A start-up sells coastal watch and seabed survey to harbours and fisheries offices. It needs a solar-electric uncrewed surface vessel, about 3 m long, that patrols slowly, holds station and reports by radio. The first boats must reach users this season, and the equipment aboard will change as they learn. Two people launch it from a trailer. It works in salt water, in all weathers. Anyone alongside must be able to stop the drives while the radios stay live.

The maker is a small boatbuilding and metal workshop. It has no curing oven, and all tooling together may cost €25,000.

| Need | Target or limit |
|---|---|
| Yearly volume | 40 |
| Hull length | 3 m; 3.4 m at most over everything |
| Width over everything | 1.0 m at most |
| Draught, loaded | 0.65 m at most |
| Mass, without payload | 140 kg at most |
| Payload | 10 kg, on four M6 screws, 230 x 160 mm |
| Endurance | 12 hours at 3 knots without sun |
| Holding station without sun | 2 days |
| Supply | 25.6 V, to suit the users' shore chargers; 600 W at full thrust |
| Camera height above water | 0.75 m at least |
| Stability | Comes back from a 90 degree knockdown |
| Handling | 1.5 kN snatch on one mooring eye; 1 kN knock on the side |
| Electronics | IP67 |
| Cost to build, without payload | €30,000 |

**Design reasoning**

## Twelve hours set the battery

I allow 120 W for the drive at 3 knots, 58 W for cameras, sonar, computer and links, and 20 W for what is always on: 198 W. Twelve hours take 198 x 12 = 2,376 Wh. A 25.6 V, 100 Ah lithium iron phosphate battery holds 2,560 Wh and weighs 21.5 kg. Lead-acid at 35 Wh/kg would weigh 68 kg, half the mass limit.

Holding station takes 26 W, or 624 Wh a day. Four modules total 15 + 40 + 55 + 125 = 235 W and should bring about 900 Wh a day.

For loads in waves I take 3 g on everything carried.

## One hull, a deep weight and a flat deck

| Choice | Alternative at the brief's limits | Why it loses |
|---|---|---|
| Monohull with ballast fin | Catamaran 1.0 m wide | As stable upside down as upright; nothing brings it back from 90 degrees |
| Hand-laid glass hull, 16 kg | Moulded polyethylene, 8 mm: 3.56 m² x 8 x 0.95 = 27 kg | A mould this long would use more than the tooling budget |
| | Welded aluminium, 3 mm: 29 kg | Heavier, and the flared bow needs formed plates |
| Pod under the hull | Inboard motor and shaft | A shaft line to align in every hand-laid hull |
| | Outboard on the transom | Adds length, and its propeller lifts out in waves |

The cost aim and tooling limit settle the open mould, and laser-cut plywood inside it. A frame or shelf can change without a new tool.

The hull is 3 mm of glass mat and woven roving in vinylester. Its stem leans 10 degrees and its transom 14, so it leaves a one-piece mould along a line leaning 12 degrees. Two extra plies, 1.5 mm, lie behind each pair of mooring eyes.

The iron fin and bulb weigh about 23 kg. Held level at 3 g, they give 23 x 29.4 x 0.28 = 189 N m at the root. Over the 16 mm half-thickness at the aft screw, that is 12 kN, or 6 kN on each of two M10 screws: about 100 MPa. A 6 mm plate and two plywood floors lead it into the stringers.

Modules cover the bow and the three hatch covers. A righting hoop would shade them, so the model has none; what follows from that is open below.

## Pushing: the pod

At 3 knots I expect about 930 rpm. If all 120 W reached the shaft, the torque would be 120 / 97 = 1.2 N m. The motor gives 2.4 N m rated and 4 peak, so it drives the 200 mm propeller without gears. The sea cools its aluminium case.

Peak thrust is put at 200 N. The aft ball bearing, a 6201, takes it. On the strut it acts 202 mm below the flange: 40 N m, or 21 MPa in the 30 x 5 mm tube where its flat begins. Welded 6061 keeps about 100 MPa.

The strut ends 90 mm above its hull pad, about 30 mm above the waterline while the boat floats level. An estimated 1.3 degrees of trim by the stern takes most of that, so the first boat's float test must check it. With the plug on top pulled, the thruster comes off as one unit.

## Steering: the rudder

Hard over in the wash, I take 270 N on the blade, 20 mm behind the stock: 5.4 N m. The servo gives 12 N m rated and 20 peak through a one-to-one link. At the middle of the lower bush the lever is 200 mm, so the 16 mm stock sees 54 N m, or 134 MPa. Cold-drawn 316 bar has at least 380. Rubber-sleeved posts stop the tiller just past 45 degrees.

## Seeing: mast and head

The head weighs about 6 kg. At 3 g that is 177 N, 0.71 m above the mast foot: 126 N m, or 24 MPa in the 55 x 2.5 mm tube without help from its four stays. A post below deck takes the load to the hull's bottom.

## Pieces and how they are made

| Pieces | Material | Process, and what it asks |
|---|---|---|
| Hull, deck, doublers | Glass-vinylester laminate | Hand-laid; draft, rounded edges |
| Bulkheads, frames, shelves, battery tray | 8 mm plywood | Laser-cut, varnished; flat outlines with notches |
| Hatch covers | 5 mm plywood | Laser-cut, painted |
| Hatch rings, head plates and brackets | Aluminium 5052-H32 | Laser-cut; the bent pieces share 4 mm sheet and one radius |
| Keel | Cast iron | Sand-cast, parted on its centre plane; root milled |
| Propeller | Aluminium A356 | Investment-cast; bore drilled and reamed |
| Pod, rotor hub, rudder tube, mast foot | Aluminium 6061-T6 | Turned |
| Mast, post, strut | Aluminium 6061-T6 | Sawn tube, welded |
| Shaft, seal sleeve, rudder stock | Stainless 316 | Turned; the sleeve ground and hard-chromed. The stock keeps its drawn surface |
| Rudder blade, strut fairing | PA12 | Nylon powder printing; foil shapes without a tool |
| Rudder bushes | Acetal | Turned |

Motor, servo, battery, cases, sensors, rigging and pump are bought.

## Power, stop and cables

600 W at 25.6 V is 23 A, so the motor controller is a 30 A type behind a 40 A fuse. It must still be set to take 440 W at most: the wiring plan allows 29 A, or 742 W. All else at once takes 20 W always on, 58 W for the watch gear, 50 W for the rudder servo and 24 W for the bilge pump: 152 W, so 592 W in all. Stop button, watchdog switch and contactor coil lie in series. Pressing the button drops thruster and rudder; the radios are fed ahead of the contactor.

The two aluminium cases are wired on the bench, apart from the interface board, which goes in once its case stands in the boat. Keyed plugs join them to the boat, except for the battery's two tails. Power runs to port and signals mostly to starboard, through transits with slit seals that let a cable pass with its plug on.

## Building it and getting back in

Eyes, bilge outlet and sonar go on first, then stringers, frames, keel, pump, thruster and steering. Shelves, the aft bulkhead and hose follow, and the deck is bonded down. Cases and battery go in through the hatches: the middle opening is 483 mm long for a 440 mm battery. Covers, stern boxes and mast come last.

The covers have 61 screws between them. That keeps the gaskets evenly squeezed and makes service slow.

## Check against the brief

| Target | Verdict |
|---|---|
| Volume 40 | Served by open moulds and laser cutting; hours per boat, and lead times for the first boats this season, are still to be worked out |
| Length | Met: 3.0 m hull, 3.03 m with the sonar, of 3.4 m |
| Width | Met: 0.87 m over the eye bolts, of 1.0 m |
| Draught | To be tested; estimated 0.56 m |
| Mass | To be tested; estimated 110 kg |
| Payload | Screw pattern met. Strength to be tested: 19 MPa in the shelf at 3 g, but its glued joints are not worked out |
| 12 h at 3 knots | Not shown: 2,560 / 198 = 12.9 h, using the whole battery; four fifths of it give 10.3 h |
| 2 days on station | To be tested: 0.8 x 2,560 / 624 = 3.3 days |
| Supply | 25.6 V met. 600 W to be tested: 592 W with the controller set to 440 W; without that limit, 4 N m at 1,500 rpm would already be 628 W at the shaft |
| Camera height | To be tested: 0.90 m at the estimated draught |
| 90 degree knockdown | To be tested; estimated to return from 130 |
| Eye snatch, side knock | To be tested; estimated 57 and 87 MPa, in a laminate good for 187 in bending |
| IP67 | Missed at the stern boxes; the other cases are rated, and still to be tested. The stern boxes' floors are open to the hull round the leads, so split sealing glands must replace the 16 mm bushes |
| Salt water | To be tested: zinc anodes guard keel, pod and shaft, but their life is not worked out |
| Launch by two people from a trailer | Missed: nothing holds the boat upright ashore |
| €30,000 a boat, €25,000 for tooling | Not costed; hand laying, flat plywood and bought units serve it, but both sums are needed before release |

Not settled yet:
- The boat does not right itself from upside down. For all weathers it needs a righting hoop or a float at the masthead, unless the buyer agrees to fetch it; I have no answer yet.
- Twelve hours at 3 knots leave 7 % in the battery, with nothing for age or cold. To do it on four fifths, the battery must hold 2,376 / 0.8 = 2,970 Wh, or the boat must draw less.
- After station-keeping, the sun leaves about 276 Wh a day, enough for 4.7 hours of the 58 W watch gear. The buyer must say whether that is watch enough.

The missed launch I don't accept. Ashore, the fin means the boat needs a cradle, which the model doesn't have. Without one, about 110 kg can topple onto the two people handling it, so before release each boat must get a cradle with straps that fits the trailer, within the €30,000. Still to be worked out are where it bears on the hull, how it keeps the bulb, 400 mm below the hull's bottom, off the trailer, what the straps must hold, and how two people float the boat off.

design.py (build123d, millimetres) builds the pieces and their assembly, and ends with product, the parts list, where each made piece names the folder of its shop programs. Its other words: bodies: what moves as one, the first standing still; joins: how the copies of a body hold; joints: a tree, each at 0 in the pose drawn; loops: pins that close a linkage; cables: drawn only; order: each copy with the way it comes from, and how far; show: about six seconds of the product at work; yearly: how many are made in a year; spec: the ratings, loads, sizes and flows of such a product; drives: what moves each axis; tools: tool points with their payload; balances: it walks, flies, swims or balances. Part 1 of 5:

FILE: design.py
"""Solar-electric uncrewed surface vessel, 3 m. x to port, y aft from the forefoot, z up from the ballast."""

import functools
import math

from build123d import *


# ---------------------------------------------------------------- hull and deck
LENGTH = 3000
DECK_Z = 800
KEEL_Z = 400  # flat of the bottom
# Plies of E-glass, laid by hand in vinylester: name, cured thickness, grams a square metre with the resin
MAT, ROVING = ("glass mat 300 g/m2", 0.7, 1000), ("glass woven roving 600 g/m2", 0.8, 1250)
CLOTH, CORE_MAT = ("glass cloth 200 g/m2", 0.3, 450), ("core mat 1 mm", 1, 650)
SOLID_LAYUP = (MAT, ROVING, MAT, ROVING)  # 40 % glass; by ISO 12215-5, 187 MPa in bending, 132 in its plane, E 10 GPa
CORED_LAYUP, CORED_SHARE = (MAT, CLOTH, CORE_MAT, MAT, CLOTH), 0.6  # the deck's fields; its rim and all that is bolted are solid
DOUBLER_LAYUP = (MAT, ROVING)  # inside the hull, behind each pair of eyes: a 1.5 kN snatch gives 57 MPa there; a 1 kN knock amid the longest bay, 87
SKIN, DOUBLER_T = (round(sum(ply[1] for ply in layup), 1) for layup in (SOLID_LAYUP, DOUBLER_LAYUP))
EDGE_ROUND = 2.6  # under the trimmed edges of flange and hatch openings
UNDER_DECK = DECK_Z - SKIN
DECK_NOSE = 38
DECK_ARCS = ((110, 30), (400, 28), (860, 18), (3700, 12), (14000, 5))  # radius and turn, from the nose aft
DECK_CORNER, RIM_DROP, RIM_ROUND = 20, 22, 10  # the hull's flange keeps its width round the transom's corners
OVERHANG = 20  # of the rim beyond the topsides
FLANGE_INSET = 11
STEM_RAKE, TRANSOM_RAKE, DRAW_ANGLE = 10, 14, 12  # the hull leaves its mould leaning aft by DRAW_ANGLE
RUN_Y, RUN_ANGLE, RUN_BLEND = 1900, 11, 2000  # where and how the bottom rises to the transom
STATIONS = (4, 30, 110, 260, 540, 1000, 1500, 2000, 2500, 3000)  # aft of the stem
OFFSETS = (  # share of the depth, set-back of the stem, half breadths at the stations
    (-0.04, 0, (19, 71, 162, 246, 321, 382, 397, 393, 371, 345)),
    (0.12, 0, (13, 50, 127, 212, 297, 368, 388, 386, 366, 342)),
    (0.26, 0, (10, 34, 93, 174, 269, 351, 376, 377, 360, 338)),
    (0.43, 0, (9, 26, 69, 139, 236, 326, 356, 362, 350, 331)),
    (0.60, 0, (9, 23, 57, 114, 203, 296, 330, 339, 334, 319)),
    (0.76, 0, (9, 21, 47, 92, 167, 254, 290, 301, 305, 297)),
    (0.89, 8, (8, 18, 36, 66, 122, 196, 232, 245, 253, 252)),
    (0.97, 45, (8, 15, 26, 44, 80, 137, 169, 182, 190, 191)),
    (1.03, 120, (8, 13, 18, 25, 42, 76, 100, 112, 118, 120)),
)
PAD_DRAFT, PAD_ROUND = 35, 5  # the cloth follows the pads' edges without bridging
THRUSTER_Y, THRUSTER_PAD_Z, THRUSTER_PAD = 2525, 500, (104, 164)  # moulded flat for the thruster
RUDDER_Y, RUDDER_PAD_Z, RUDDER_PAD_D = 2830, 570, 76  # moulded flat for the rudder tube
RUDDER_SPIGOT = 30
EYE_YS, EYE_Z, EYE_D = (525, 720, 2115, 2310), DECK_Z - 58, 12
DOUBLERS, DOUBLER_FOOT = {"Fore": (462, 820), "Aft": (2072, 2396)}, DECK_Z - 125  # their ends and lower edge
OUTLET_Y, OUTLET_Z = 2225, DECK_Z - 100  # bilge outlet to starboard
OUTLET_D, OUTLET_PITCH, OUTLET_HOLE = 26.44, 1.814, 27  # G3/4, ISO 228
SONAR_X, SONAR_BOLT_Z, SONAR_BOLT_PITCH = 262, 662, 36
KEEL_Y, KEEL_BOLT_PITCH = 1300, 130
THRUSTER_BOLTS = (56, 116)
STRUT_D = 30
CLEAR = {3: 3.4, 4: 4.5, 5: 5.5, 6: 6.6, 8: 9, 10: 11, 12: 13.5}  # clearance holes by thread

LOW = (Align.CENTER, Align.CENTER, Align.MIN)
HIGH = (Align.CENTER, Align.CENTER, Align.MAX)
SIDES = (1, -1)


def tan(degrees):
    return math.tan(math.radians(degrees))


def grid(dx, dy, x=0, y=0):
    """The four corners of a rectangle about (x, y)."""
    return [(x + i * dx / 2, y + j * dy / 2) for j in (-1, 1) for i in (-1, 1)]


def polar(radius, count, start=0, x=0, y=0):
    turns = [math.radians(start + 360 * k / count) for k in range(count)]
    return [(x + radius * math.cos(a), y + radius * math.sin(a)) for a in turns]


def facing(point, z_dir, x_dir=None):
    return Plane(origin=point, z_dir=z_dir, x_dir=x_dir).location


def drill(d, places, depth=500):
    """Holes along the z of each place, to depth on both sides of it."""
    return [(p if isinstance(p, Location) else Location(p)) * Solid.make_cylinder(d / 2, 2 * depth, Plane.XY.offset(-depth)) for p in places]


def pierced(shape, thickness, *holes):
    """A flat piece: a shape with holes, each given as diameter and places."""
    with BuildPart() as plate:
        with BuildSketch():
            add(shape)
            for d, places in holes:
                with Locations(*places):
                    Circle(d / 2, mode=Mode.SUBTRACT)
        extrude(amount=thickness)
    return plate.part


def oblong(width, length, radius, x=0, y=0):
    with BuildSketch() as shape, Locations((x, y)):
        RectangleRounded(width, length, radius)
    return shape.sketch


def disc(d):
    with BuildSketch() as shape:
        Circle(d / 2)
    return shape.sketch


def rounded(corners, radius):
    with BuildSketch() as shape:
        make_face(Wire.make_polygon(corners).edges())
        fillet(shape.vertices(), radius)
    return shape.sketch


def turned(outside, bore=None):
    """A round piece from its contour and its bore, both by rising z: (r, z), or (r, z, R) at the end of an arc."""
    def half(contour):
        points = [(0, contour[0][1]), *contour, (0, contour[-1][1])]
        with BuildSketch(Plane.XZ) as section:
            with BuildLine():
                for a, b in zip(points, points[1:] + points[:1]):
                    if a[:2] != b[:2]:
                        RadiusArc(a[:2], b[:2], b[2]) if len(b) > 2 else Line(a[:2], b[:2])
            make_face()
        return section.sketch

    with BuildPart() as piece:
        revolve(half(outside), Axis.Z)
        if bore:
            revolve(half(bore), Axis.Z, mode=Mode.SUBTRACT)
    return piece.part


def ring(outer, inner, height, z=0):
    return turned([(outer / 2, z), (outer / 2, z + height)], [(inner / 2, z), (inner / 2, z + height)])


def foil(chord, thickness, nose, z, tail=2, camber=0):
    """A streamlined section at height z, its nose at y = nose and its tail cut square, tail thick; it is arched toward +x by camber chords."""
    shares = [(k / 6) ** 2 for k in range(7)]
    shape = [5 * (0.2969 * math.sqrt(s) - 0.126 * s - 0.3516 * s**2 + 0.2843 * s**3 - 0.1036 * s**4) for s in shares]
    halves = [(thickness - 0.3 * tail) * h + tail * s / 2 for h, s in zip(shape, shares)]
    port, starboard = ([Vector(4 * camber * chord * s * (1 - s) + side * half, nose + chord * s, z) for half, s in zip(halves, shares)] for side in SIDES)
    flank = Edge.make_spline(port[::-1] + starboard[1:], parameters=list(range(13)))
    return Face(Wire([flank, Edge.make_line(flank @ 1, flank @ 0)]))


@functools.cache
def deck_outline(inset=0):
    """The deck in plan, drawn in by inset."""
    with BuildLine() as edge:
        point, way = Vector(0, DECK_NOSE + inset), Vector(1, 0)
        for radius, turn in DECK_ARCS:
            arc = JernArc(point, way, radius - inset, turn)
            point, way = arc @ 1, arc % 1
        corner = point + way * ((LENGTH - inset - point.Y) / way.Y)
        Polyline(point, corner, (0, corner.Y))
        if inset < DECK_CORNER:
            fillet(edge.vertices().sort_by_distance(corner)[0], DECK_CORNER - inset)
        mirror(about=Plane.YZ)
    return Face(Wire(edge.edges()))


def deck_half_breadth(y, inset=0):
    return max(v.X for v in deck_outline(inset).outer_wire().intersect(Edge.make_line((0, y), (LENGTH, y))))


def bottom_z(y):
    """Height of the bottom on the centreline."""
    reach = RUN_BLEND * tan(RUN_ANGLE / 2)
    into = y - RUN_Y + reach
    if into > reach * (1 + math.cos(math.radians(RUN_ANGLE))):
        return KEEL_Z + (y - RUN_Y) * tan(RUN_ANGLE)
    return KEEL_Z + RUN_BLEND - math.sqrt(RUN_BLEND**2 - max(into, 0) ** 2)


def transom_y(z):
    return LENGTH - OVERHANG - (DECK_Z - z) * tan(TRANSOM_RAKE)


def side_profile(wall, top):
    """The hull seen from the side: flat, run and raked transom, drawn in by wall."""
    knuckle = Vector(RUN_Y - wall * tan(RUN_ANGLE / 2), KEEL_Z + wall)
    head = Vector(transom_y(top) - wall / math.cos(math.radians(TRANSOM_RAKE)), top)
    rise = (head.X - knuckle.X - (top - knuckle.Y) * tan(TRANSOM_RAKE)) * tan(RUN_ANGLE) / (1 - tan(RUN_ANGLE) * tan(TRANSOM_RAKE))
    heel = Vector(knuckle.X + rise / tan(RUN_ANGLE), knuckle.Y + rise)
    with BuildSketch(Plane.YZ) as side:
        Polygon((-100, knuckle.Y), knuckle, heel, head, (-100, top), align=None)
        fillet(side.vertices().sort_by_distance(knuckle)[0], RUN_BLEND - wall)
    return side.sketch


def fair_surface(rings):
    """A surface lofted through lines that run from the port quarter round the stem to the starboard quarter."""
    spans = [math.sqrt(s) for s in STATIONS]
    if len(rings[0]) == 2 * len(STATIONS) + 1:
        knots = [-s for s in spans[::-1]] + [0] + spans
    else:
        knots = list(range(len(rings[0])))
    return Shell.make_loft([Wire([Edge.make_spline(ring, parameters=knots)]) for ring in rings]).face()


@functools.cache
def topsides(wall=0):
    """The outer surface through the table of offsets, or the one that lies wall inside it."""
    if wall:
        outer = topsides()
        inward = -1 if outer.normal_at(0.1, 0.5).X * outer.position_at(0.1, 0.5).X > 0 else 1
        across = [math.copysign(abs(k / 24) ** 1.5, k) / 2 + 0.5 for k in range(-24, 25)]
        return fair_surface([[outer.position_at(u, v / 12) + outer.normal_at(u, v / 12) * inward * wall for u in across] for v in range(13)])
    rings = []
    for share, set_back, breadths in OFFSETS:
        stem = DECK_NOSE + OVERHANG + set_back - share * (DECK_Z - KEEL_Z) * tan(STEM_RAKE)
        ys = [stem + s * (LENGTH + 58 - stem) / STATIONS[-1] for s in (0, *STATIONS)]
        port = [Vector(b, y, DECK_Z - share * (DECK_Z - bottom_z(y))) for b, y in zip((0, *breadths), ys)]
        rings.append(port[::-1] + [Vector(-p.X, p.Y, p.Z) for p in port[1:]])
    return fair_surface(rings)


@functools.cache
def hull_body(wall=0):
    """The hull as one solid, or with wall the room inside it."""
    lift = wall * tan(45 - PAD_DRAFT / 2)
    with BuildPart() as blank:
        extrude(side_profile(wall, UNDER_DECK + bool(wall)), amount=500, both=True)
        split(bisect_by=topsides(wall), keep=Keep.BOTH)
    with BuildPart() as body:
        add(min(blank.solids(), key=lambda s: s.bounding_box().size.X))
        with BuildSketch(Plane.XY.offset(THRUSTER_PAD_Z + wall)), Locations((0, THRUSTER_Y)):
            RectangleRounded(*(v - 2 * lift for v in THRUSTER_PAD), 20 - lift)
        extrude(amount=70, taper=-PAD_DRAFT)
        with Locations((0, RUDDER_Y, RUDDER_PAD_Z + wall)):
            Cone(RUDDER_PAD_D / 2 - lift, RUDDER_PAD_D / 2 - lift + 40 * tan(PAD_DRAFT), 40, align=LOW)
        run = max(body.faces(), key=lambda face: len(face.inner_wires()))
        fillet([edge for root in run.inner_wires() for edge in root.edges()], PAD_ROUND - SKIN + wall)
        fillet([edge for pad in body.faces().filter_by(Plane.XY).sort_by(Axis.Z)[1:3] for edge in pad.edges()], PAD_ROUND - wall)
    return body.part


@functools.cache
def on_surface(y, z, wall=0):
    """The point of the port topsides at y and z, with its outward normal."""
    face, u, v, step = topsides(wall), 0.3, 0.4, 1e-4
    for _ in range(40):
        here = face.position_at(u, v)
        du, dv = (face.position_at(u + step, v) - here) / step, (face.position_at(u, v + step) - here) / step
        miss_y, miss_z, det = y - here.Y, z - here.Z, du.Y * dv.Z - dv.Y * du.Z
        if abs(miss_y) + abs(miss_z) < 1e-4:
            break
        u = min(max(u + (miss_y * dv.Z - miss_z * dv.Y) / det, 0), 0.49)
        v = min(max(v + (miss_z * du.Y - miss_y * du.Z) / det, 0), 0.999)
    normal = face.normal_at(u, v)
    return here, normal * math.copysign(1, normal.X)


def inside(y, z):
    """Half the width of the room in the hull."""
    return on_surface(y, z, SKIN)[0].X


def on_side(y, z, side=1):
    """A place on the outside of the topsides, its z pointing out and its x up."""
    point, normal = (Vector(side * v.X, v.Y, v.Z) for v in on_surface(y, z))
    return facing(point, normal, Vector(0, 0, 1) - normal * normal.Z)


def on_transom(x, z):
    return Location((x, transom_y(z), z), (-90 - TRANSOM_RAKE, 0, 0))


EYES = [on_side(y, EYE_Z, side) for side in SIDES for y in EYE_YS]
OUTLET = on_side(OUTLET_Y, OUTLET_Z, -1)
SONAR_BOLTS = [on_transom(SONAR_X + side * SONAR_BOLT_PITCH / 2, SONAR_BOLT_Z) for side in SIDES]
KEEL_BOLTS = [(0, KEEL_Y + side * KEEL_BOLT_PITCH / 2) for side in SIDES]
HULL_HOLES = (  # diameter, and places on the outer face
    (CLEAR[EYE_D], EYES),
    (OUTLET_HOLE, [OUTLET]),
    (CLEAR[5], SONAR_BOLTS),
    (CLEAR[10], [facing((x, y, KEEL_Z), (0, 0, -1)) for x, y in KEEL_BOLTS]),
    (CLEAR[8], [facing((x, y, THRUSTER_PAD_Z), (0, 0, -1)) for x, y in grid(*THRUSTER_BOLTS, 0, THRUSTER_Y)]),
    (STRUT_D + 2, [facing((0, THRUSTER_Y, THRUSTER_PAD_Z), (0, 0, -1))]),
    (RUDDER_SPIGOT + 0.5, [facing((0, RUDDER_Y, RUDDER_PAD_Z), (0, 0, -1))]),
)


@functools.cache
def hull_plug(margin=0, edge=EDGE_ROUND):
    """The outside of the hull with its bonding flange, which the mould carries on by margin."""
    with BuildPart() as plug:
        extrude(Pos(0, 0, UNDER_DECK - SKIN) * deck_outline(FLANGE_INSET), amount=SKIN + margin, dir=(0, 0, 1))
        fillet(plug.faces().sort_by(Axis.Z)[0].edges(), edge)
        add(hull_body())
    return plug.part


def make_hull():
    with BuildPart() as hull:
        add(hull_plug())
        add(hull_body(SKIN), mode=Mode.SUBTRACT)
        fillet(hull.faces().filter_by(Plane.XY).sort_by(Axis.Z)[-1].inner_wires()[0].edges(), SKIN)
        for d, places in HULL_HOLES:
            add(drill(d, places, 2 * SKIN), mode=Mode.SUBTRACT)
    return hull.part


def doubler_layers(name, side, margin=0):
    """A block through the topsides, parted into the room, the doubler, and the hull that it is laid on."""
    (fore, aft), top = DOUBLERS[name], CLAMP_Z - GLUE_LINE
    with BuildPart() as block:
        with Locations((side * 250, (fore + aft) / 2, (DOUBLER_FOOT + top) / 2)):
            Box(400, aft - fore + 2 * margin, top - DOUBLER_FOOT + 2 * margin)
        for wall in (SKIN, SKIN + DOUBLER_T):
            split(bisect_by=topsides(wall), keep=Keep.BOTH)
    return sorted(block.solids(), key=lambda layer: side * layer.center().X)


def doubler_holes(name, side):
    fore, aft = DOUBLERS[name]
    return [(d, place) for d, places in HULL_HOLES[:2] for place in places if fore < place.position.Y < aft and side * place.position.X > 0]


def make_doubler(name, side):
    with BuildPart() as doubler:
        add(doubler_layers(name, side)[1])
        for d, place in doubler_holes(name, side):
            add(drill(d, [place], 3 * SKIN), mode=Mode.SUBTRACT)
    return doubler.part


# ---------------------------------------------------------------- frames and shelves
PLY = 8
GLUE_LINE = 1  # filled and filleted with thickened epoxy, at the notches too
BULKHEAD_YS = (450, 1107, 2400)  # fore faces
FRAME_YS = (640, 915, 1706, 2060, 2645)
SHELF_Z, STEERING_Z = 520, 720  # floors of the frames, on which the shelves lie
FRAME_WEB, BEAM_DEPTH, LIMBER_D = 60, 45, 30
CLAMP_WIDTH, CLAMP_END, CLAMP_Z = 30, 2880, UNDER_DECK - PLY
END_CLAMP_WIDTH = 20  # breasthook and transom clamp back the deck's seam beyond the sheer clamps
STRINGER_X, STRINGER_DEPTH, STRINGER_END = 81, 52, 2200
FLOOR_Z = KEEL_Z + SKIN
TRAY_Z = FLOOR_Z + STRINGER_DEPTH
TRUNK_X, TRUNK_Z, BOW_TRANSIT_X, BOW_TRANSIT_Z = 172, 690, 120, 725  # where the cables run
TRANSIT_D, TRANSIT_PITCH, TRANSIT_WAY = 48, 14, 9
BAY_VENT_AT = (-100, 745)  # the battery bay breathes through the mast bulkhead
BOW_PORT_Z, BOW_PORT_BORE, BOW_PORT_D, BOW_PORT_FLANGE = 722, 110, 120, 140  # a hand reaches the bow light and the bow module's lead
DRAIN_D, DRAIN_BORE, DRAIN_LIFT = 16, 12, 13  # each bay drains toward the pump through a non-return valve
STEP, CAP_PIN, CAP_PIN_X = (90, 80), (5, 20), 42
POST_PLAY = 3  # round the foot of the mast post, filled with epoxy
MAST_Y, MAST_D, MAST_WALL = 1075, 55, 2.5
FOOT_D, FOOT_BOLT_CIRCLE, CAP_T, CAP_BORE = 160, 130, 15, 40
BATTERY, BATTERY_Y, STRAP_PITCH, STRAP_WIDTH, WEBBING = (210, 440, 220), 1420, 240, 25, 1.5
KEEL_PLATE, KEEL_PLATE_T = (156, 300), 6
PUMP_Y = 1750  # the lowest place afloat
LIMBER_YS = (1685, PUMP_Y, 2090)  # through the stringers
KEEL_FLOOR_PITCH, TRAY_WINDOW = 200, (146, 170)
FLOOR_SLOTS, FLOOR_SLOT_Z = ((160, 44), (220, 44)), 468  # they lighten the two frames under the computer shelf
BACKING_T, BACKING_D = 6, 75
FOAM_X, FOAM_TOP, FOAM_BOTTOM, FOAM_BEVEL, BOW_FOAM_TOP = 200, 765, 590, 45, 655
COMPUTER_BOX, COMPUTER_Y = (220, 300, 105, 20), 782  # width, length, base, lid
POWER_BOX, POWER_Y = (300, 370, 125, 20), 1975
CASE_LUG = 26  # square, outside each corner of these cases
COMPUTER_MOUNTS, POWER_MOUNTS = ((size[0] - CASE_LUG, size[1] + CASE_LUG) for size in (COMPUTER_BOX, POWER_BOX))
SERVO_Y, SERVO_BODY, SERVO_OFFSET, SERVO_SCREWS = 2700, (96, 54, 90), -22, (116, 36)
RUDDER_TUBE_D, STOP_RADIUS, STOP_ANGLE = 38, 52, 73
STOPS = [(STOP_RADIUS * math.cos(math.radians(STOP_ANGLE)), side * STOP_RADIUS * math.sin(math.radians(STOP_ANGLE))) for side in SIDES]

# ---------------------------------------------------------------- deck, hatches and solar modules
COVERS = {"Fore": (465, 990, 215, 282), "Mid": (1165, 1700, 300, 300), "Aft": (1720, 2850, 300, 300)}  # ends and half widths
COVER_T, SEAL_WIDTH, RING_T, RING_WIDTH, BRIDGE = 5, 26, 3, 16, 50
GASKET_T, GASKET_SQUEEZE = 2, 0.3  # solid EPDM, under stiff flanges
SPONGE_T, PAD_HEIGHT, PAD_D = 3, 2, 15  # closed-cell EPDM sponge, squeezed down to hard stops
RIVET_HOLE, RIVET_HEAD, RIVET_LENGTH, RIVET_THREAD = 7, (10, 1), 21, (-9, -19.5)  # closed rivet nuts: no screw hole leads into the hull
FERRULE_D, FERRULE_FLANGE = 9, (15, 1)  # a ferrule takes each screw's force past the plywood
PULL = (100, 18, 8)  # length, width and rise of the strap that lifts a cover, to starboard
BATTEN, BATTEN_YS = (530, 40, 12), {"Mid": 1432, "Aft": 2062}  # length, depth amid and at the ends
HATCH_PITCH = 137  # most between two screws; none stands in the way of the bow port's lid
COVER_Z = DECK_Z + PAD_HEIGHT
MODULE_T, MODULE_INSET, CELL = 2.5, 24, 135
BOW_MODULE_INSET, BOW_MODULE_END = 62, 448
JUNCTION_D, JUNCTION_DEPTH = 36, 20
JUNCTIONS = {"Bow": (70, 360), "Fore": (110, 600), "Mid": (100, 1560), "Aft": (100, 1820)}
LIGHT_Y, LIGHT_D, LIGHT_STEM, LIGHT_THREAD = 235, 38, 16, 14
PLUG_X, PLUG_Y, PLUG_STEM = 316, 975, 20
GLAND_X, GLAND_Y, GLAND_STEM = 324, 1040, 16
STAY_YS, HANK_Y, HANK_SPAN = (560, 1575), 795, 176
STERN_BOX, STERN_X, STERN_Y, STERN_SCREW_PITCH = (162, 90, 56, 24), 118, 2914, (110, 48)
STERN_PORT_X, STERN_PORT_Z, STERN_BACKING_T = 32, 18, 5
BUSH_HOLE, BUSH_WAY, PLUG_HOLE = 20, 16, 18  # a lead passes with its plug on
FOOT_BOLTS = polar(FOOT_BOLT_CIRCLE / 2, 6, 30)
STAY_FEET = [(round(inside(y, CLAMP_Z)) - 13, y) for y in STAY_YS]
HANK_FEET = [(round(inside(y, CLAMP_Z)) - 17, y) for y in (HANK_Y - HANK_SPAN / 2, HANK_Y + HANK_SPAN / 2)]
STERN_SCREWS = [p for side in SIDES for p in grid(*STERN_SCREW_PITCH, side * STERN_X, STERN_Y)]
STERN_CENTRES = [(side * STERN_X, STERN_Y) for side in SIDES]
STERN_WAYS = [(0, 0), (STERN_PORT_X, 0)]  # under each box, x outboard
CAP_PINS = [(side * CAP_PIN_X, 0) for side in SIDES]  # they bring the post cap's threads under the deck's holes


def both_sides(points):
    return [(side * x, y) for side in SIDES for x, y in points]


def cover_corners(name, inset):
    y0, y1, b0, b1 = COVERS[name]
    slope = (b1 - b0) / (y1 - y0)
    edge = inset * math.hypot(1, slope)
    port = [(b0 + slope * inset - edge, y0 + inset), (b1 - slope * inset - edge, y1 - inset)]
    return port + [(-x, y) for x, y in port[::-1]]


def hatch_screws(name):
    corners = [Vector(c) for c in cover_corners(name, SEAL_WIDTH / 2)]
    sides = [(a, b, math.ceil((b - a).length / HATCH_PITCH)) for a, b in zip(corners, corners[1:] + corners[:1])]
    return [tuple(a + (b - a) * (k / count))[:2] for a, b, count in sides for k in range(count)]


def hatch_openings(name):
    """The clear openings; the long hatch has a bridge over the aft bulkhead."""
    corners = cover_corners(name, SEAL_WIDTH)
    if name != "Aft":
        return [rounded(corners, 15)]
    (half, y0), (_, y1), middle = *corners[:2], BULKHEAD_YS[2] + PLY / 2
    return [oblong(2 * half, b - a, 15, 0, (a + b) / 2) for a, b in ((y0, middle - BRIDGE / 2), (middle + BRIDGE / 2, y1))]


def hatch_frame(name):
    with BuildSketch() as frame:
        add(rounded(cover_corners(name, 0), 20))
        for opening in hatch_openings(name):
            add(opening, mode=Mode.SUBTRACT)
    return frame.sketch


HATCH_SCREWS = [p for name in COVERS for p in hatch_screws(name)]
DECK_HOLES = (
    (RIVET_HOLE, HATCH_SCREWS),
    (CLEAR[5], STERN_SCREWS + both_sides(HANK_FEET)),
    (CAP_PIN[0] + 0.3, [(x, MAST_Y + y) for x, y in CAP_PINS]),
    (CLEAR[6], both_sides(STAY_FEET)),
    (CLEAR[8], [(x, MAST_Y + y) for x, y in FOOT_BOLTS]),
    (BUSH_HOLE, both_sides([(STERN_X + x, STERN_Y + y) for x, y in STERN_WAYS])),
    (GLAND_STEM + 0.3, both_sides([(GLAND_X, GLAND_Y)]) + [(0, LIGHT_Y)]),
    (PLUG_STEM + 0.3, both_sides([(PLUG_X, PLUG_Y)])),
    (JUNCTION_D + 2, [JUNCTIONS["Bow"]]),
)


@functools.cache
def deck_body(wall=0):
    """The deck and its rim as one solid, or with wall the room under it."""
    with BuildPart() as body:
        extrude(Pos(0, 0, DECK_Z - RIM_DROP) * deck_outline(wall), amount=RIM_DROP - wall, dir=(0, 0, 1), taper=2)
        fillet(body.faces().sort_by(Axis.Z)[-1].edges(), RIM_ROUND - wall)
    return body.part


def deck_openings():
    return [Solid.extrude(Pos(0, 0, UNDER_DECK - 1) * opening.face(), (0, 0, SKIN + 2)) for name in COVERS for opening in hatch_openings(name)]


def make_deck():
    with BuildPart() as deck:
        add(deck_body())
        add(deck_body(SKIN), mode=Mode.SUBTRACT)
        add(deck_openings(), mode=Mode.SUBTRACT)
        fillet([edge for opening in deck.faces().filter_by(Plane.XY).sort_by(Axis.Z)[-2].inner_wires() for edge in opening.edges()], EDGE_ROUND)
        add([hole for d, places in DECK_HOLES for hole in drill(d, [(x, y, DECK_Z) for x, y in places], SKIN + 0.5)], mode=Mode.SUBTRACT)
    return deck.part


def make_hatch_cover(name):
    return pierced(rounded(cover_corners(name, 0), 20), COVER_T, (FERRULE_D + 0.2, hatch_screws(name)), (JUNCTION_D + 2, [JUNCTIONS[name]]))


def make_hatch_gasket(name):
    return pierced(hatch_frame(name), SPONGE_T, (RIVET_HEAD[0] + 1, hatch_screws(name)))


def make_hatch_ring(name):
    with BuildSketch() as band:
        add(rounded(cover_corners(name, (SEAL_WIDTH - RING_WIDTH) / 2), 8))
        add(rounded(cover_corners(name, (SEAL_WIDTH + RING_WIDTH) / 2), 15), mode=Mode.SUBTRACT)
    return pierced(band.sketch, RING_T, (RIVET_HOLE, hatch_screws(name)))


def make_rivet_nut():
    """As it is set through deck and ring."""
    r, grip, (head, height), (start, end) = RIVET_HOLE / 2, SKIN + RING_T, RIVET_HEAD, RIVET_THREAD
    collar = [(r, -grip - 1.5), (1.35 * r, -grip - 1.2), (1.35 * r, -grip), (r, -grip)]
    return turned([(r - 1, -RIVET_LENGTH), (r, 1 - RIVET_LENGTH), *collar, (r, 0), (head / 2, 0), (head / 2, height)], [(2.5, end), (2.5, start), (2.8, start), (2.8, height)])


def make_cover_ferrule():
    (flange, height), foot = FERRULE_FLANGE, RIVET_HEAD[1] - PAD_HEIGHT - COVER_T
    return turned([(FERRULE_D / 2 - 0.3, foot), (FERRULE_D / 2, foot + 0.3), (FERRULE_D / 2, 0), (flange / 2, 0), (flange / 2, height)], [(3, foot), (3, height)])


def make_cover_pull():
    length, width, height = PULL
    half = [(length / 2, 0), (length / 4, 0), (length / 8, height)]
    underside = half + [(-y, z) for y, z in half[::-1]]
    with BuildPart() as pull:
        with BuildSketch(Plane.YZ):
            Polygon(*underside[::-1], *[(y, z + WEBBING) for y, z in underside], align=None)
        extrude(amount=width / 2, both=True)
    return pull.part


def make_cover_batten():
    length, depth, end = BATTEN
    with BuildSketch() as side:
        with BuildLine():
            Polyline((-length / 2, -end), (-length / 2, 0), (length / 2, 0), (length / 2, -end))
            ThreePointArc((length / 2, -end), (0, -depth), (-length / 2, -end))
        make_face()
    return pierced(side.sketch, PLY)


def make_solar_module(name):
    with BuildPart() as module:
        with BuildSketch() as laminate:
            if name == "Bow":
                add(deck_outline(BOW_MODULE_INSET))
                split(bisect_by=Plane.XZ.offset(-BOW_MODULE_END), keep=Keep.TOP)
                with Locations((0, LIGHT_Y)):
                    Circle(LIGHT_D / 2 + 3, mode=Mode.SUBTRACT)
            else:
                add(rounded(cover_corners(name, MODULE_INSET), 6))
        extrude(amount=MODULE_T)
        field = module.part.bounding_box()
        rows = round(field.size.Y / CELL)
        with Locations((0, field.center().Y, MODULE_T)):  # gaps between the cells
            with GridLocations(CELL, 0, 3, 1):
                Box(2, field.size.Y, 0.6, mode=Mode.SUBTRACT)
            with GridLocations(0, field.size.Y / rows, 1, rows - 1):
                Box(field.size.X, 2, 0.6, mode=Mode.SUBTRACT)
        with Locations(JUNCTIONS[name]):
            Cylinder(JUNCTION_D / 2, JUNCTION_DEPTH, align=HIGH)
    return module.part


def floor_z(y):
    return bottom_z(y) + SKIN / math.cos(math.atan(bottom_z(y + 0.5) - bottom_z(y - 0.5)))


def hull_section(y, top):
    """The outline of a panel that stands in the hull with its fore face at y: x across, y up."""
    low = floor_z(y + PLY)
    heights = [low + (top - low) * (k / 12) ** 1.8 for k in range(13)]
    port = [(min(inside(y, z), inside(y + PLY, z)) - GLUE_LINE * (1 + 2 * (1 - k / 12) ** 3), z) for k, z in enumerate(heights)]
    with BuildSketch() as section:
        with BuildLine():
            for k in range(0, 12, 2):
                ThreePointArc(*port[k : k + 3])
            mirror(about=Plane.YZ)
            for x, z in (port[0], port[-1]):
                Line((x, z), (-x, z))
        make_face()
    return section.sketch


def clamp_notches(y):
    edge = min(inside(y, CLAMP_Z), inside(y + PLY, CLAMP_Z)) - CLAMP_WIDTH - 2 * GLUE_LINE
    with BuildSketch() as notches, Locations(*both_sides([(edge + 50, CLAMP_Z + 50)])):
        Rectangle(100, 100)
    return notches.sketch


def doubler_notches(y):
    heights = (DOUBLER_FOOT - GLUE_LINE, EYE_Z, UNDER_DECK)
    edge = [(min(on_surface(at, z, SKIN + DOUBLER_T)[0].X for at in (y, y + PLY)) - GLUE_LINE, z) for z in heights]
    with BuildSketch() as notches:
        with BuildLine():
            ThreePointArc(*edge)
            Polyline(edge[-1], (500, UNDER_DECK), (500, SHELF_Z), (edge[0][0], SHELF_Z), edge[0])
        make_face()
        mirror(about=Plane.YZ)
    return notches.sketch


DRAINS = [(x, floor + DRAIN_LIFT) for x, floor in ((-100, BOW_FOAM_TOP), (-62, FLOOR_Z), (0, floor_z(BULKHEAD_YS[2] + PLY)))]


def make_bulkhead(k):
    y = BULKHEAD_YS[k]
    with BuildSketch() as panel:
        add(hull_section(y, UNDER_DECK))
        if k:
            add(clamp_notches(y), mode=Mode.SUBTRACT)
        else:
            with Locations((0, BOW_PORT_Z)):
                Circle(BOW_PORT_D / 2 + 0.2, mode=Mode.SUBTRACT)
        if k == 1:
            chord = 2 * math.sqrt((FOOT_D / 2) ** 2 - (y - MAST_Y) ** 2)
            with Locations((0, UNDER_DECK)):
                Rectangle(chord + GLUE_LINE, 2 * CAP_T, mode=Mode.SUBTRACT)  # the post cap is bedded and filleted in it, watertight
            with Locations(BAY_VENT_AT):
                Circle(GLAND_STEM / 2 + 0.2, mode=Mode.SUBTRACT)
        if k == 2:
            with Locations(*both_sides([(COVERS["Aft"][2] - SEAL_WIDTH / 2, UNDER_DECK)])):
                Rectangle(RING_WIDTH + 2 * GLUE_LINE, 2 * RING_T, mode=Mode.SUBTRACT)  # for the hatch ring
    return pierced(panel.sketch, PLY, (TRANSIT_D + 0.4, both_sides([(TRUNK_X, TRUNK_Z)]) if k else [(BOW_TRANSIT_X, BOW_TRANSIT_Z)]), (DRAIN_D + 0.4, [DRAINS[k]]))


def stringer_top(y):
    return floor_z(y) + STRINGER_DEPTH if y > RUN_Y else TRAY_Z


def make_frame(k):
    y = FRAME_YS[k]
    with_beam, floor = k == 2, STEERING_Z if k == 4 else SHELF_Z
    top = UNDER_DECK - BEAM_DEPTH if with_beam else DECK_Z + 100
    foot, head = (inside(y, z) - FRAME_WEB * share for z, share in ((floor, 0.8), (CLAMP_Z, 1.2)))
    with BuildSketch() as panel:
        add(hull_section(y, UNDER_DECK if with_beam else CLAMP_Z))
        add(rounded([(foot, floor), (head, top), (-head, top), (-foot, floor)], 30), mode=Mode.SUBTRACT)
        with Locations((0, floor_z(y + PLY))):
            Circle(LIMBER_D / 2, mode=Mode.SUBTRACT)
        if with_beam:
            add(clamp_notches(y), mode=Mode.SUBTRACT)
        if any(fore < y < aft for fore, aft in DOUBLERS.values()):
            add(doubler_notches(y), mode=Mode.SUBTRACT)
        if BULKHEAD_YS[1] < y < STRINGER_END:
            with Locations(*both_sides([(STRINGER_X + PLY / 2, stringer_top(y + PLY))])):
                Rectangle(PLY + 0.4, 100, align=(Align.CENTER, Align.MAX), mode=Mode.SUBTRACT)
        if k < len(FLOOR_SLOTS):
            with Locations((0, FLOOR_SLOT_Z)):
                SlotOverall(*FLOOR_SLOTS[k], mode=Mode.SUBTRACT)
        if floor == STEERING_Z:
            add(oblong(380, 80, 30, 0, floor - 80), mode=Mode.SUBTRACT)
    return pierced(panel.sketch, PLY)


def make_stringer():
    start = BULKHEAD_YS[1] + PLY
    with BuildSketch() as side:
        add(Plane.YZ.to_local_coords(side_profile(SKIN, DECK_Z).face()))
        Polygon((start, 0), (STRINGER_END, 0), (STRINGER_END, stringer_top(STRINGER_END)), (RUN_Y, TRAY_Z), (start, TRAY_Z), align=None, mode=Mode.INTERSECT)
        with Locations(*[(BATTERY_Y + way * STRAP_PITCH / 2, TRAY_Z) for way in SIDES]):
            Rectangle(STRAP_WIDTH + 5, 8, mode=Mode.SUBTRACT)  # for the straps
        with Locations(*[(y, floor_z(y)) for y in LIMBER_YS]):
            Circle(LIMBER_D / 3, mode=Mode.SUBTRACT)
    return pierced(side.sketch, PLY)


def make_sheer_clamp():
    start = BULKHEAD_YS[0] + PLY
    ys = [start + (CLAMP_END - start) * (k / 12) ** 1.4 for k in range(13)]
    edges = [[(inside(y, CLAMP_Z) - GLUE_LINE - width, y) for y in ys] for width in (0, CLAMP_WIDTH)]
    with BuildSketch() as plan:
        with BuildLine():
            for edge in edges:
                for k in range(0, 12, 2):
                    ThreePointArc(*edge[k : k + 3])
            for k in (0, -1):
                Line(edges[0][k], edges[1][k])
        make_face()
    return pierced(plan.sketch, PLY, (CLEAR[6], STAY_FEET), (CLEAR[5], HANK_FEET))


def make_breasthook():
    stem = DECK_NOSE + OVERHANG + SKIN
    wall = [(Vector(0, stem), Vector(0, -1))] + [on_surface(stem + (BULKHEAD_YS[0] - stem) * (k / 12) ** 2, CLAMP_Z, SKIN) for k in range(1, 13)]
    lean = PLY * tan(STEM_RAKE)  # it drops in past the raked stem
    edges = [[Vector(p.X, p.Y + lean) - Vector(n.X, n.Y).normalized() * (GLUE_LINE + width) for p, n in wall] for width in (0, END_CLAMP_WIDTH)]
    with BuildSketch() as plan:
        with BuildLine():
            for edge in edges:
                for k in range(0, 12, 2):
                    ThreePointArc(*edge[k : k + 3])
            Line(edges[0][-1], edges[1][-1])
            mirror(about=Plane.YZ)
        make_face()
        split(bisect_by=Plane.XZ.offset(GLUE_LINE - BULKHEAD_YS[0]), keep=Keep.TOP)
    return pierced(plan.sketch, PLY)


def make_transom_clamp():
    fore, aft = CLAMP_END + GLUE_LINE, transom_y(CLAMP_Z) - SKIN - GLUE_LINE
    with BuildSketch() as plan:
        for width, mode in ((0, Mode.ADD), (END_CLAMP_WIDTH, Mode.SUBTRACT)):
            port = [(inside(y, CLAMP_Z) - GLUE_LINE - width, y) for y in (fore - width, aft - width)]
            Polygon(*port, *[(-x, y) for x, y in port[::-1]], align=None, mode=mode)
        fillet(plan.vertices().group_by(Axis.Y)[1], END_CLAMP_WIDTH)  # knees at the quarters
    return pierced(plan.sketch, PLY)


def make_computer_shelf():
    with BuildSketch() as shelf:
        RectangleRounded(COMPUTER_BOX[0], COMPUTER_BOX[1] + 2 * CASE_LUG, 10)
        RectangleRounded(130, 220, 30, mode=Mode.SUBTRACT)  # air from the cool bottom reaches the case
    return pierced(shelf.sketch, PLY, (CLEAR[6], grid(*COMPUTER_MOUNTS)))


def make_payload_shelf():
    fore, aft, window = FRAME_YS[2] - POWER_Y, BULKHEAD_YS[2] - POWER_Y, 330
    with BuildSketch() as shelf:
        add(oblong(POWER_BOX[0], aft - fore, 10, 0, (fore + aft) / 2))
        add(oblong(180, window, 30, 0, fore + PLY + 2 + window / 2), mode=Mode.SUBTRACT)  # over the pump, and under the power box
        add(oblong(130, 150, 30, 0, aft - 145), mode=Mode.SUBTRACT)  # for the payload's leads
        add(oblong(2 * DRAIN_D, 80, 8, DRAINS[2][0], aft), mode=Mode.SUBTRACT)  # for the drain valve
    return pierced(shelf.sketch, PLY, (CLEAR[6], grid(*POWER_MOUNTS) + grid(230, 160, 0, aft - 115)))  # the aft four take the payload


def make_steering_shelf():
    fore, aft, servo = FRAME_YS[4] - RUDDER_Y, transom_y(STEERING_Z) - SKIN - 0.2 - RUDDER_Y, SERVO_Y - RUDDER_Y
    with BuildSketch() as shelf:
        add(oblong(240, aft - fore, 10, 0, (fore + aft) / 2))
        add(oblong(SERVO_BODY[0] + 1, SERVO_BODY[1] + 1, 6, SERVO_OFFSET, servo), mode=Mode.SUBTRACT)
    return pierced(shelf.sketch, PLY, (RUDDER_TUBE_D + 0.4, [(0, 0)]), (CLEAR[6], STOPS + grid(*SERVO_SCREWS, SERVO_OFFSET, servo)))


def make_battery_tray():
    with BuildSketch() as tray:
        RectangleRounded(BATTERY[0] + 44, BATTERY[1] + 34, 10)
        with GridLocations(BATTERY[0] + 4, STRAP_PITCH, 2, 2):
            RectangleRounded(7, STRAP_WIDTH + 5, 3, mode=Mode.SUBTRACT)
        with Locations(*[(0, KEEL_Y - BATTERY_Y + k * KEEL_FLOOR_PITCH) for k in range(2)]):
            RectangleRounded(*TRAY_WINDOW, 20, mode=Mode.SUBTRACT)  # between stringers and keel floors; a socket spanner reaches the keel bolts
    return pierced(tray.sketch, PLY)


def make_battery_chock():
    with BuildSketch() as chock:
        add(oblong(BATTERY[0] + 44, 67, 10, 0, -16.5))
        with Locations((0, 0.3)):
            Rectangle(BATTERY[0] + 0.6, 100, align=(Align.CENTER, Align.MAX), mode=Mode.SUBTRACT)
    return pierced(chock.sketch, PLY)


def make_keel_plate():
    return pierced(oblong(*KEEL_PLATE, 15, 0, KEEL_Y), KEEL_PLATE_T, (CLEAR[10], KEEL_BOLTS))


def make_keel_floor():
    """Stands on the keel plate, spaces the stringers, and leads the keel's moment into them."""
    with BuildSketch() as floor:
        Rectangle(2 * STRINGER_X, STRINGER_DEPTH - KEEL_PLATE_T, align=(Align.CENTER, Align.MIN))
        Circle(LIMBER_D / 3, mode=Mode.SUBTRACT)
    return pierced(floor.sketch, PLY)


def step_outline():
    return oblong(*STEP, 4, 0, BULKHEAD_YS[1] - MAST_Y - STEP[1] / 2)


def make_mast_step():
    return pierced(step_outline(), PLY)


def make_step_collar():
    """With the bulkhead it makes a pot round the post's foot."""
    pot = MAST_D + 2 * POST_PLAY
    with BuildSketch() as collar:
        add(step_outline())
        Circle(pot / 2, mode=Mode.SUBTRACT)
        Rectangle(pot, pot, align=(Align.CENTER, Align.MIN), mode=Mode.SUBTRACT)
    return pierced(collar.sketch, PLY)


def make_backing_disc():
    return pierced(disc(BACKING_D), BACKING_T, (CLEAR[EYE_D], [(0, 0)]))


def make_eye_seal():
    return pierced(disc(30), GASKET_T, (EYE_D + 0.2, [(0, 0)]))


def make_sonar_pad():
    return pierced(disc(110), BACKING_T)  # solid seat for a payload's transducer, which sounds through the bottom


def foam_section(y0, y1):
    """Corners of a buoyancy block under the side deck, x out and y up."""
    width, height = math.floor(min(inside(y, FOAM_BOTTOM + FOAM_BEVEL) for y in (y0, y1))) - 3 - FOAM_X, FOAM_TOP - FOAM_BOTTOM
    return [(0, 0), (width - FOAM_BEVEL, 0), (width, FOAM_BEVEL), (width, height), (0, height)]


FOAM_BAYS = ((BULKHEAD_YS[1] + PLY, FRAME_YS[2]), (FRAME_YS[2] + PLY, FRAME_YS[3]))


def make_foam_block(bay):
    y0, y1 = FOAM_BAYS[bay]
    with BuildPart() as block:
        with BuildSketch():
            Polygon(*foam_section(y0, y1), align=None)
        extrude(amount=(y1 - y0) / 2, both=True)
    return block.part


def make_bow_foam():
    with BuildPart() as foam:
        with Locations((0, BULKHEAD_YS[0], BOW_FOAM_TOP)):
            Box(700, 500, BOW_FOAM_TOP - FLOOR_Z, align=(Align.CENTER, Align.MAX, Align.MAX))
        split(bisect_by=topsides(SKIN + GLUE_LINE), keep=Keep.BOTH)
    return min(foam.solids(), key=lambda s: s.bounding_box().size.X)


# ---------------------------------------------------------------- mast and stays
FOOT_Z, FOOT_T, FOOT_HEIGHT, FOOT_SOCKET = DECK_Z + GASKET_T - GASKET_SQUEEZE, 10, 70, 40
MAST_TOP, TOP_D, TOP_T, TOP_SPIGOT = DECK_Z + 628, 124, 8, 15
MAST_START = FOOT_Z + FOOT_HEIGHT - FOOT_SOCKET
MAST_LENGTH = MAST_TOP - TOP_T - MAST_START
POST_START = FLOOR_Z + PLY
POST_LENGTH = UNDER_DECK - CAP_T - POST_START
MAST_BORE = MAST_D - 2 * MAST_WALL
FOOT_OUTSIDE = [(FOOT_D / 2, 0), (FOOT_D / 2, FOOT_T - 1), (FOOT_D / 2 - 1, FOOT_T), (55, FOOT_T), (32, FOOT_HEIGHT - 2, 95), (32, FOOT_HEIGHT)]
FOOT_HOLLOW = [(48, 0), (20, 26)]  # inside the gasket
FOOT_BORE = [*FOOT_HOLLOW, (20, FOOT_HEIGHT - FOOT_SOCKET), (MAST_D / 2 + 0.15, FOOT_HEIGHT - FOOT_SOCKET), (MAST_D / 2 + 0.15, FOOT_HEIGHT - 0.6), (MAST_D / 2 + 0.75, FOOT_HEIGHT)]
HOUND_RADIUS, LUG_HEIGHT, LUG_T, LUG_SHANK, FORK_GAP, FORK_CHEEK = 48, 13, 5, 22, 5.4, 3.3
RIGGING_LENGTH, STUD_REACH, WIRE_D = 135, 25, 3
STAY_WAYS = [Vector(x, y - MAST_Y).normalized() for x, y in both_sides(STAY_FEET)]
MAST_WAY = (0, -41)  # for the plug of the starboard mast cable
HOUNDS = [tuple(way * HOUND_RADIUS)[:2] for way in STAY_WAYS]
STAY_ENDS = [(Vector(x, y, DECK_Z + LUG_HEIGHT), Vector(hx, MAST_Y + hy, MAST_TOP - TOP_T - LUG_HEIGHT)) for (x, y), (hx, hy) in zip(both_sides(STAY_FEET), HOUNDS)]


def flange_contour(d, thickness):
    """A disc with a spigot for the mast's tube."""
    spigot, end = MAST_BORE / 2 - 0.15, thickness + TOP_SPIGOT
    return [(d / 2 - 0.5, 0), (d / 2, 0.5), (d / 2, thickness - 0.5), (d / 2 - 0.5, thickness), (spigot, thickness), (spigot, end - 1), (spigot - 1, end)]


def make_mast_foot():
    with BuildPart() as foot:
        add(turned(FOOT_OUTSIDE, FOOT_BORE))
        add(drill(CLEAR[8], FOOT_BOLTS), mode=Mode.SUBTRACT)
    return foot.part


def make_mast_gasket():
    return pierced(disc(FOOT_D), GASKET_T, (CLEAR[8], FOOT_BOLTS), (100, [(0, 0)]))


def make_tube(length):
    return ring(MAST_D, MAST_BORE, length)


def make_mast_top():
    with BuildPart() as top:
        add(turned(flange_contour(TOP_D, TOP_T)))
        add(drill(CLEAR[6], HOUNDS) + drill(PLUG_HOLE, [MAST_WAY]), mode=Mode.SUBTRACT)
    return top.part


def make_post_cap():
    with BuildPart() as cap:
        add(turned(flange_contour(FOOT_D, CAP_T)))
        add(drill(8, FOOT_BOLTS), mode=Mode.SUBTRACT)  # tapped M8
        add(drill(CAP_PIN[0], CAP_PINS) + drill(CAP_BORE, [(0, 0)]), mode=Mode.SUBTRACT)
    return cap.part


def make_stay_eye():
    with BuildPart() as eye:
        Cylinder(3, LUG_SHANK, align=HIGH)
        Cylinder(7, 3, align=LOW)
        with BuildSketch(Plane.XZ):
            with Locations((0, LUG_HEIGHT)):
                Circle(7)
                Rectangle(10, LUG_HEIGHT - 1, align=(Align.CENTER, Align.MAX))
                Circle(2.55, mode=Mode.SUBTRACT)
        extrude(amount=LUG_T / 2, both=True)
    return eye.part


def fork():
    """A jaw round the origin, its pin along y and its neck toward +z."""
    with BuildPart() as jaw:
        with BuildSketch(Plane.XZ):
            Circle(6)
            Rectangle(12, 26, align=(Align.CENTER, Align.MIN))
            Circle(2.5, mode=Mode.SUBTRACT)
        extrude(amount=FORK_GAP / 2 + FORK_CHEEK, both=True)
        Box(20, FORK_GAP, 42, mode=Mode.SUBTRACT)
    return jaw.part


def make_rigging_screw():
    with BuildPart() as screw:
        add(fork())
        add(turned([(2.5, 25), (2.5, 45), (4, 45), (5.5, 55), (5.5, RIGGING_LENGTH - 10), (4, RIGGING_LENGTH)], [(2.5, RIGGING_LENGTH - 40), (2.5, RIGGING_LENGTH)]))
    return screw.part


def make_stay(k):
    """From the pin in the deck eye, at the origin, to the pin at the masthead."""
    length, stud = (STAY_ENDS[k][1] - STAY_ENDS[k][0]).length, RIGGING_LENGTH + 20
    with BuildPart() as stay:
        add(turned([(2.5, RIGGING_LENGTH - STUD_REACH), (2.5, stud), (3, stud), (3, stud + 30), (WIRE_D / 2, stud + 34), (WIRE_D / 2, length - 60), (3, length - 56), (3, length - 25)]))
        with Locations(Location((0, 0, length), (0, 180, 0))):
            add(fork())
    return stay.part


# ---------------------------------------------------------------- head; y from the mast, z from its top
SHEET, BEND_R = 4, 5
CRADLE_HALF, CRADLE_HEIGHT, CRADLE_FLANGE, CRADLE_YS = 66, 62, 92, (-56, 62)
PLATE_TOP = CRADLE_HEIGHT + SHEET
HEAD_BOLT_X, BAR_Y, CARRIER_BOLT_Y = 82, -27, 48
BAR, BAR_WALL, BAR_LENGTH, BAR_LIFT = 30, 2, 530, 10
PANEL, PANEL_X, PANEL_Z, PANEL_ROUND, PANEL_BACK = (186, 40, 244), 166, 215, 24, 102
RADIO, PANEL_BOLTS = (116, 62, 160), 60
PANEL_GLAND_X, RADIO_GLAND_Y = 50, 74
CARRIER_WAY_XS, CARRIER_WAY_Z = (0, 28), 100  # for the leads of radio and lidar
WHIP_LENGTH = 820
LIDAR, LIDAR_Y, LIDAR_Z, LIDAR_SCREWS = (60, 52, 68), -140, 141, both_sides([(18, -156)])
BRACKET_Y, BRACKET_SCREWS = -112, both_sides([(18, -132)])
CAMERA, CAMERA_SCREW_PITCH, SIDE_WAY_Y = (42, 36, 52), 26, 20
CAMERAS = [Location((46, -88, CRADLE_HEIGHT)), Location((-46, -88, CRADLE_HEIGHT)), Location((205, SIDE_WAY_Y, CRADLE_HEIGHT), (0, 0, 90))]
SWITCH, SWITCH_Y, SWITCH_SCREWS, PORT_Z = (110, 90, 42), -5, both_sides([(40, 10)]), 34
M12_D, M12_STAND, M12_DEPTH, M12_PLUG = 15, 13, 9, 42  # IEC 61076-2 connectors: body, height and depth of a socket, length of a plug
SWITCH_AFT, SIDE_STAND = SWITCH_Y + SWITCH[1] / 2, 3
SWITCH_PORTS = [  # mouths of the sockets: mast cable; side camera and supply; panels, front cameras and lidar
    facing((*MAST_WAY, CRADLE_HEIGHT - SWITCH[2] - M12_STAND), (0, 0, -1)),
    *[facing((side * (SWITCH[0] / 2 + SIDE_STAND), SIDE_WAY_Y, PORT_Z), (side, 0, 0)) for side in SIDES],
    *[facing((x, SWITCH_AFT + M12_STAND, z), (0, 1, 0)) for x, z in (*both_sides([(42, 50)]), *both_sides([(28, 30)]), (14, 50))],
]
TEE, TEE_X, TEE_Z, TEE_PITCH = (86, 22, 40), -(RADIO[0] / 2 + PANEL_X - PANEL[0] / 2) / 2, 155, 20  # masthead junction, behind the carrier
TEE_Y = PANEL_BACK + SHEET + TEE[1] / 2
TEE_PORTS = [facing((TEE_X + (1.5 - k) * TEE_PITCH, TEE_Y, TEE_Z - TEE[2] / 2 - M12_STAND), (0, 0, -1)) for k in range(4)]  # radio, mast cable, network switch, GNSS

TEE_SCREWS = [facing((TEE_X, PANEL_BACK + SHEET, TEE_Z + way * TEE_PITCH / 2), (0, -1, 0)) for way in SIDES]  # between radio and panel
GNSS_X, GNSS_POST_D, GNSS_POST, GNSS = -183, 16, 39, (48, 30)
CAMERA_SCREWS = [tuple((c * Pos(way * CAMERA_SCREW_PITCH / 2, 0)).position)[:2] for c in CAMERAS for way in SIDES]
BAR_BOLTS, CARRIER_BOLTS = both_sides([(HEAD_BOLT_X, BAR_Y)]), both_sides([(HEAD_BOLT_X, CARRIER_BOLT_Y)])
CARRIER_SCREWS = both_sides([(60, 82)])
PANEL_SCREWS = [p for x in (PANEL_X, -PANEL_X, 0) for p in grid(PANEL_BOLTS, PANEL_BOLTS, x, PANEL_Z)]
HALF = SHEET / 2
CRADLE_FOLD = [(side * x, z) for side, order in ((-1, 1), (1, -1)) for x, z in ((CRADLE_FLANGE, CRADLE_HEIGHT - HALF), (CRADLE_HALF - HALF, CRADLE_HEIGHT - HALF), (CRADLE_HALF - HALF, HALF))[::order]]
CARRIER_FOLD = [(BAR_Y - 13, PLATE_TOP + HALF), (PANEL_BACK + HALF, PLATE_TOP + HALF), (PANEL_BACK + HALF, PANEL_Z + 48)]
BRACKET_FOLD = [(-143, PLATE_TOP + HALF), (BRACKET_Y - HALF, PLATE_TOP + HALF), (BRACKET_Y - HALF, LIDAR_Z - HALF), (-168, LIDAR_Z - HALF)]


def folded(plane, middle, start, end):
    """Sheet bent along the line through its middle, drawn on plane, from start to end along the plane's normal."""
    with BuildPart() as sheet:
        with BuildSketch(plane.offset(start)):
            with BuildLine():
                FilletPolyline(*middle, radius=BEND_R + HALF)
            trace(line_width=SHEET)
        extrude(amount=end - start, dir=plane.z_dir)
    return sheet.part


def make_head_cradle():
    with BuildPart() as cradle:
        add(folded(Plane.XZ, CRADLE_FOLD, -CRADLE_YS[1], -CRADLE_YS[0]))
        add(drill(CLEAR[6], HOUNDS) + drill(PLUG_HOLE, [MAST_WAY]) + drill(CLEAR[5], BAR_BOLTS + CARRIER_BOLTS), mode=Mode.SUBTRACT)
        add(drill(PLUG_HOLE, [facing((0, SIDE_WAY_Y, PORT_Z), (1, 0, 0))]), mode=Mode.SUBTRACT)
    return cradle.part


def make_head_plate():
    fore, waist, arm, aft = -150, -112, (-6, 46), PANEL_BACK + SHEET
    port = [(36, fore), (72, waist), (CRADLE_FLANGE, -56), (CRADLE_FLANGE, arm[0]), (228, arm[0]), (228, arm[1]), (CRADLE_FLANGE, arm[1] + 24), (CRADLE_FLANGE, aft)]
    outline = port + [(-x, y) for x, y in (port[-1], *port[2::-1])]
    return pierced(rounded(outline, 8), SHEET, (CLEAR[5], BAR_BOLTS + CARRIER_BOLTS + CARRIER_SCREWS + BRACKET_SCREWS), (CLEAR[4], CAMERA_SCREWS + SWITCH_SCREWS))


def make_panel_carrier():
    shoulder, top, half = PANEL_Z - 48, CARRIER_FOLD[-1][1], PANEL_X + 48
    port = [(CRADLE_FLANGE, 0), (CRADLE_FLANGE, PLATE_TOP + 35), (half, shoulder), (half, top)]
    with BuildPart() as carrier:
        add(folded(Plane.YZ, CARRIER_FOLD, -half, half))
        extrude(Plane.XZ * rounded(port + [(-x, z) for x, z in port[::-1]], 10), amount=200, both=True, mode=Mode.INTERSECT)
        add(drill(CLEAR[5], BAR_BOLTS + CARRIER_BOLTS + CARRIER_SCREWS) + drill(10, SWITCH_SCREWS), mode=Mode.SUBTRACT)
        add(drill(BUSH_HOLE, [facing((x, 0, CARRIER_WAY_Z), (0, 1, 0)) for x in CARRIER_WAY_XS]), mode=Mode.SUBTRACT)
        add(drill(CLEAR[6], [facing((x, 0, z), (0, 1, 0)) for x, z in PANEL_SCREWS]), mode=Mode.SUBTRACT)
        add(drill(44, [facing((x, 0, PANEL_Z), (0, 1, 0)) for x in (PANEL_X, 0, -PANEL_X)]), mode=Mode.SUBTRACT)
        add(drill(CLEAR[4], TEE_SCREWS), mode=Mode.SUBTRACT)
    return carrier.part


def make_lidar_bracket():
    with BuildPart() as bracket:
        add(folded(Plane.YZ, BRACKET_FOLD, -LIDAR[0] / 2, LIDAR[0] / 2))
        add(drill(CLEAR[5], [(x, y, PLATE_TOP) for x, y in BRACKET_SCREWS], 5) + drill(CLEAR[4], [(x, y, LIDAR_Z) for x, y in LIDAR_SCREWS], 5), mode=Mode.SUBTRACT)
        add(drill(30, [facing((0, 0, (PLATE_TOP + LIDAR_Z) / 2), (0, 1, 0))]), mode=Mode.SUBTRACT)
    return bracket.part


BAR_ACCESS, BAR_HOLES = 10, ((GNSS_X, -1), (-HEAD_BOLT_X, 1), (HEAD_BOLT_X, 1))  # x, and the wall that the screw's head passes


def make_cross_bar():
    with BuildPart() as bar:
        with BuildSketch(Plane.YZ):
            RectangleRounded(BAR, BAR, 3)
            RectangleRounded(BAR - 2 * BAR_WALL, BAR - 2 * BAR_WALL, 3 - BAR_WALL, mode=Mode.SUBTRACT)
        extrude(amount=BAR_LENGTH / 2, both=True)
        for x, side in BAR_HOLES:
            add(drill(CLEAR[5], [(x, 0)]) + drill(BAR_ACCESS, [(x, 0, side * BAR / 2)], BAR / 2), mode=Mode.SUBTRACT)
    return bar.part


def make_tube_plug():
    with BuildPart() as plug:
        extrude(oblong(BAR, BAR, 3), amount=4)
        fillet(plug.faces().sort_by(Axis.Z)[-1].edges(), 2)
        bore = BAR - 2 * BAR_WALL
        extrude(oblong(bore - 2.4, bore - 2.4, 1), amount=-13)
        for k in range(1, 5):  # ribs, as they lie in the tube
            extrude(Plane.XY.offset(-2.8 * k) * oblong(bore + 0.08, bore + 0.08, 2), amount=0.9)
        extrude(oblong(bore - 5.6, bore - 5.6, 0.5), amount=-13, mode=Mode.SUBTRACT)
    return plug.part


def housing(size, corner):
    """A flat sealed case, its back on y = 0, with four M6 inserts there and the seam of its lid."""
    width, depth, height = size
    with BuildPart() as case:
        extrude(Plane.XZ * oblong(width, height, corner), amount=depth)
        fillet(case.faces().sort_by(Axis.Y)[0].edges(), 3)
        with BuildSketch(Plane.XZ.offset(depth - 12)):
            RectangleRounded(width + 2, height + 2, corner)
            RectangleRounded(width - 1.6, height - 1.6, corner - 0.8, mode=Mode.SUBTRACT)
        extrude(amount=1, mode=Mode.SUBTRACT)
        add(drill(6, [facing((x, 0, z), (0, 1, 0)) for x, z in grid(PANEL_BOLTS, PANEL_BOLTS)], 12), mode=Mode.SUBTRACT)
    return case.part


def sunk_heads(depth, places):
    """The recesses of a lid's screws, with their heads standing in them."""
    return [facing((x, -depth, z), (0, 1, 0)) * ring(9, 6, 4) for x, z in places] + drill(3, [facing((x, -depth, z), (0, 1, 0)) for x, z in places], 2.5)


def make_panel_aerial():
    width, depth, height = PANEL
    with BuildPart() as panel:
        add(housing(PANEL, PANEL_ROUND))
        add(sunk_heads(depth, grid(width - 32, height - 32) + both_sides([(width / 2 - 11, 0)]) + [(0, 42), (0, -42)]), mode=Mode.SUBTRACT)
        with Locations(*[(side * PANEL_GLAND_X, -depth / 2, -height / 2) for side in SIDES]):
            Cylinder(7, 12, align=HIGH)  # gland and vent
    return panel.part


def make_radio():
    width, depth, height = RADIO
    with BuildPart() as radio:
        add(housing(RADIO, 10))
        add(sunk_heads(depth, grid(width - 22, height - 22)), mode=Mode.SUBTRACT)
        with Locations((0, RADIO_GLAND_Y - PANEL_BACK, -height / 2)):
            Cylinder(7, 12, align=HIGH)
        add(drill(10, [(0, RADIO_GLAND_Y - PANEL_BACK, height / 2)], 12), mode=Mode.SUBTRACT)  # M10 socket for the whip
    return radio.part


def make_whip_base():
    return turned([(5, -10), (5, 0), (14, 0), (14, 18), (8, 34), (5, 38)], [(2.5, 15), (2.5, 38)])


def make_whip():
    return turned([(2.5, 15), (2.5, 120), (1.5, WHIP_LENGTH - 8), (2.5, WHIP_LENGTH - 6), (2.5, WHIP_LENGTH)])


def make_lidar():
    width, depth, height = LIDAR
    with BuildPart() as lidar:
        Box(width, depth, height, align=LOW)
        fillet(lidar.edges().filter_by(Axis.Y), 6)
        extrude(Plane.XZ.offset(depth / 2) * oblong(width - 14, height - 22, 8, 0, height / 2 + 3), amount=-1.5, mode=Mode.SUBTRACT)  # window
        with Locations((0, 6, height)), GridLocations(8, 0, 5, 1):
            Box(3, depth - 16, 6, mode=Mode.SUBTRACT)  # cooling fins
        add(drill(4, [(x, y - LIDAR_Y) for x, y in LIDAR_SCREWS], 9), mode=Mode.SUBTRACT)
    return lidar.part


def make_camera():
    width, depth, height = CAMERA
    with BuildPart() as camera:
        Box(width, depth, height, align=HIGH)
        fillet(camera.edges().filter_by(Axis.Y), 5)
        with Locations(facing((0, -depth / 2, PORT_Z - CRADLE_HEIGHT), (0, -1, 0))):
            add(turned([(16, 0), (16, 8), (13, 8), (13, 5), (0, 7.5, -35)]))  # lens in its hood
        add(drill(4, both_sides([(CAMERA_SCREW_PITCH / 2, 0)]), 9), mode=Mode.SUBTRACT)
    return camera.part
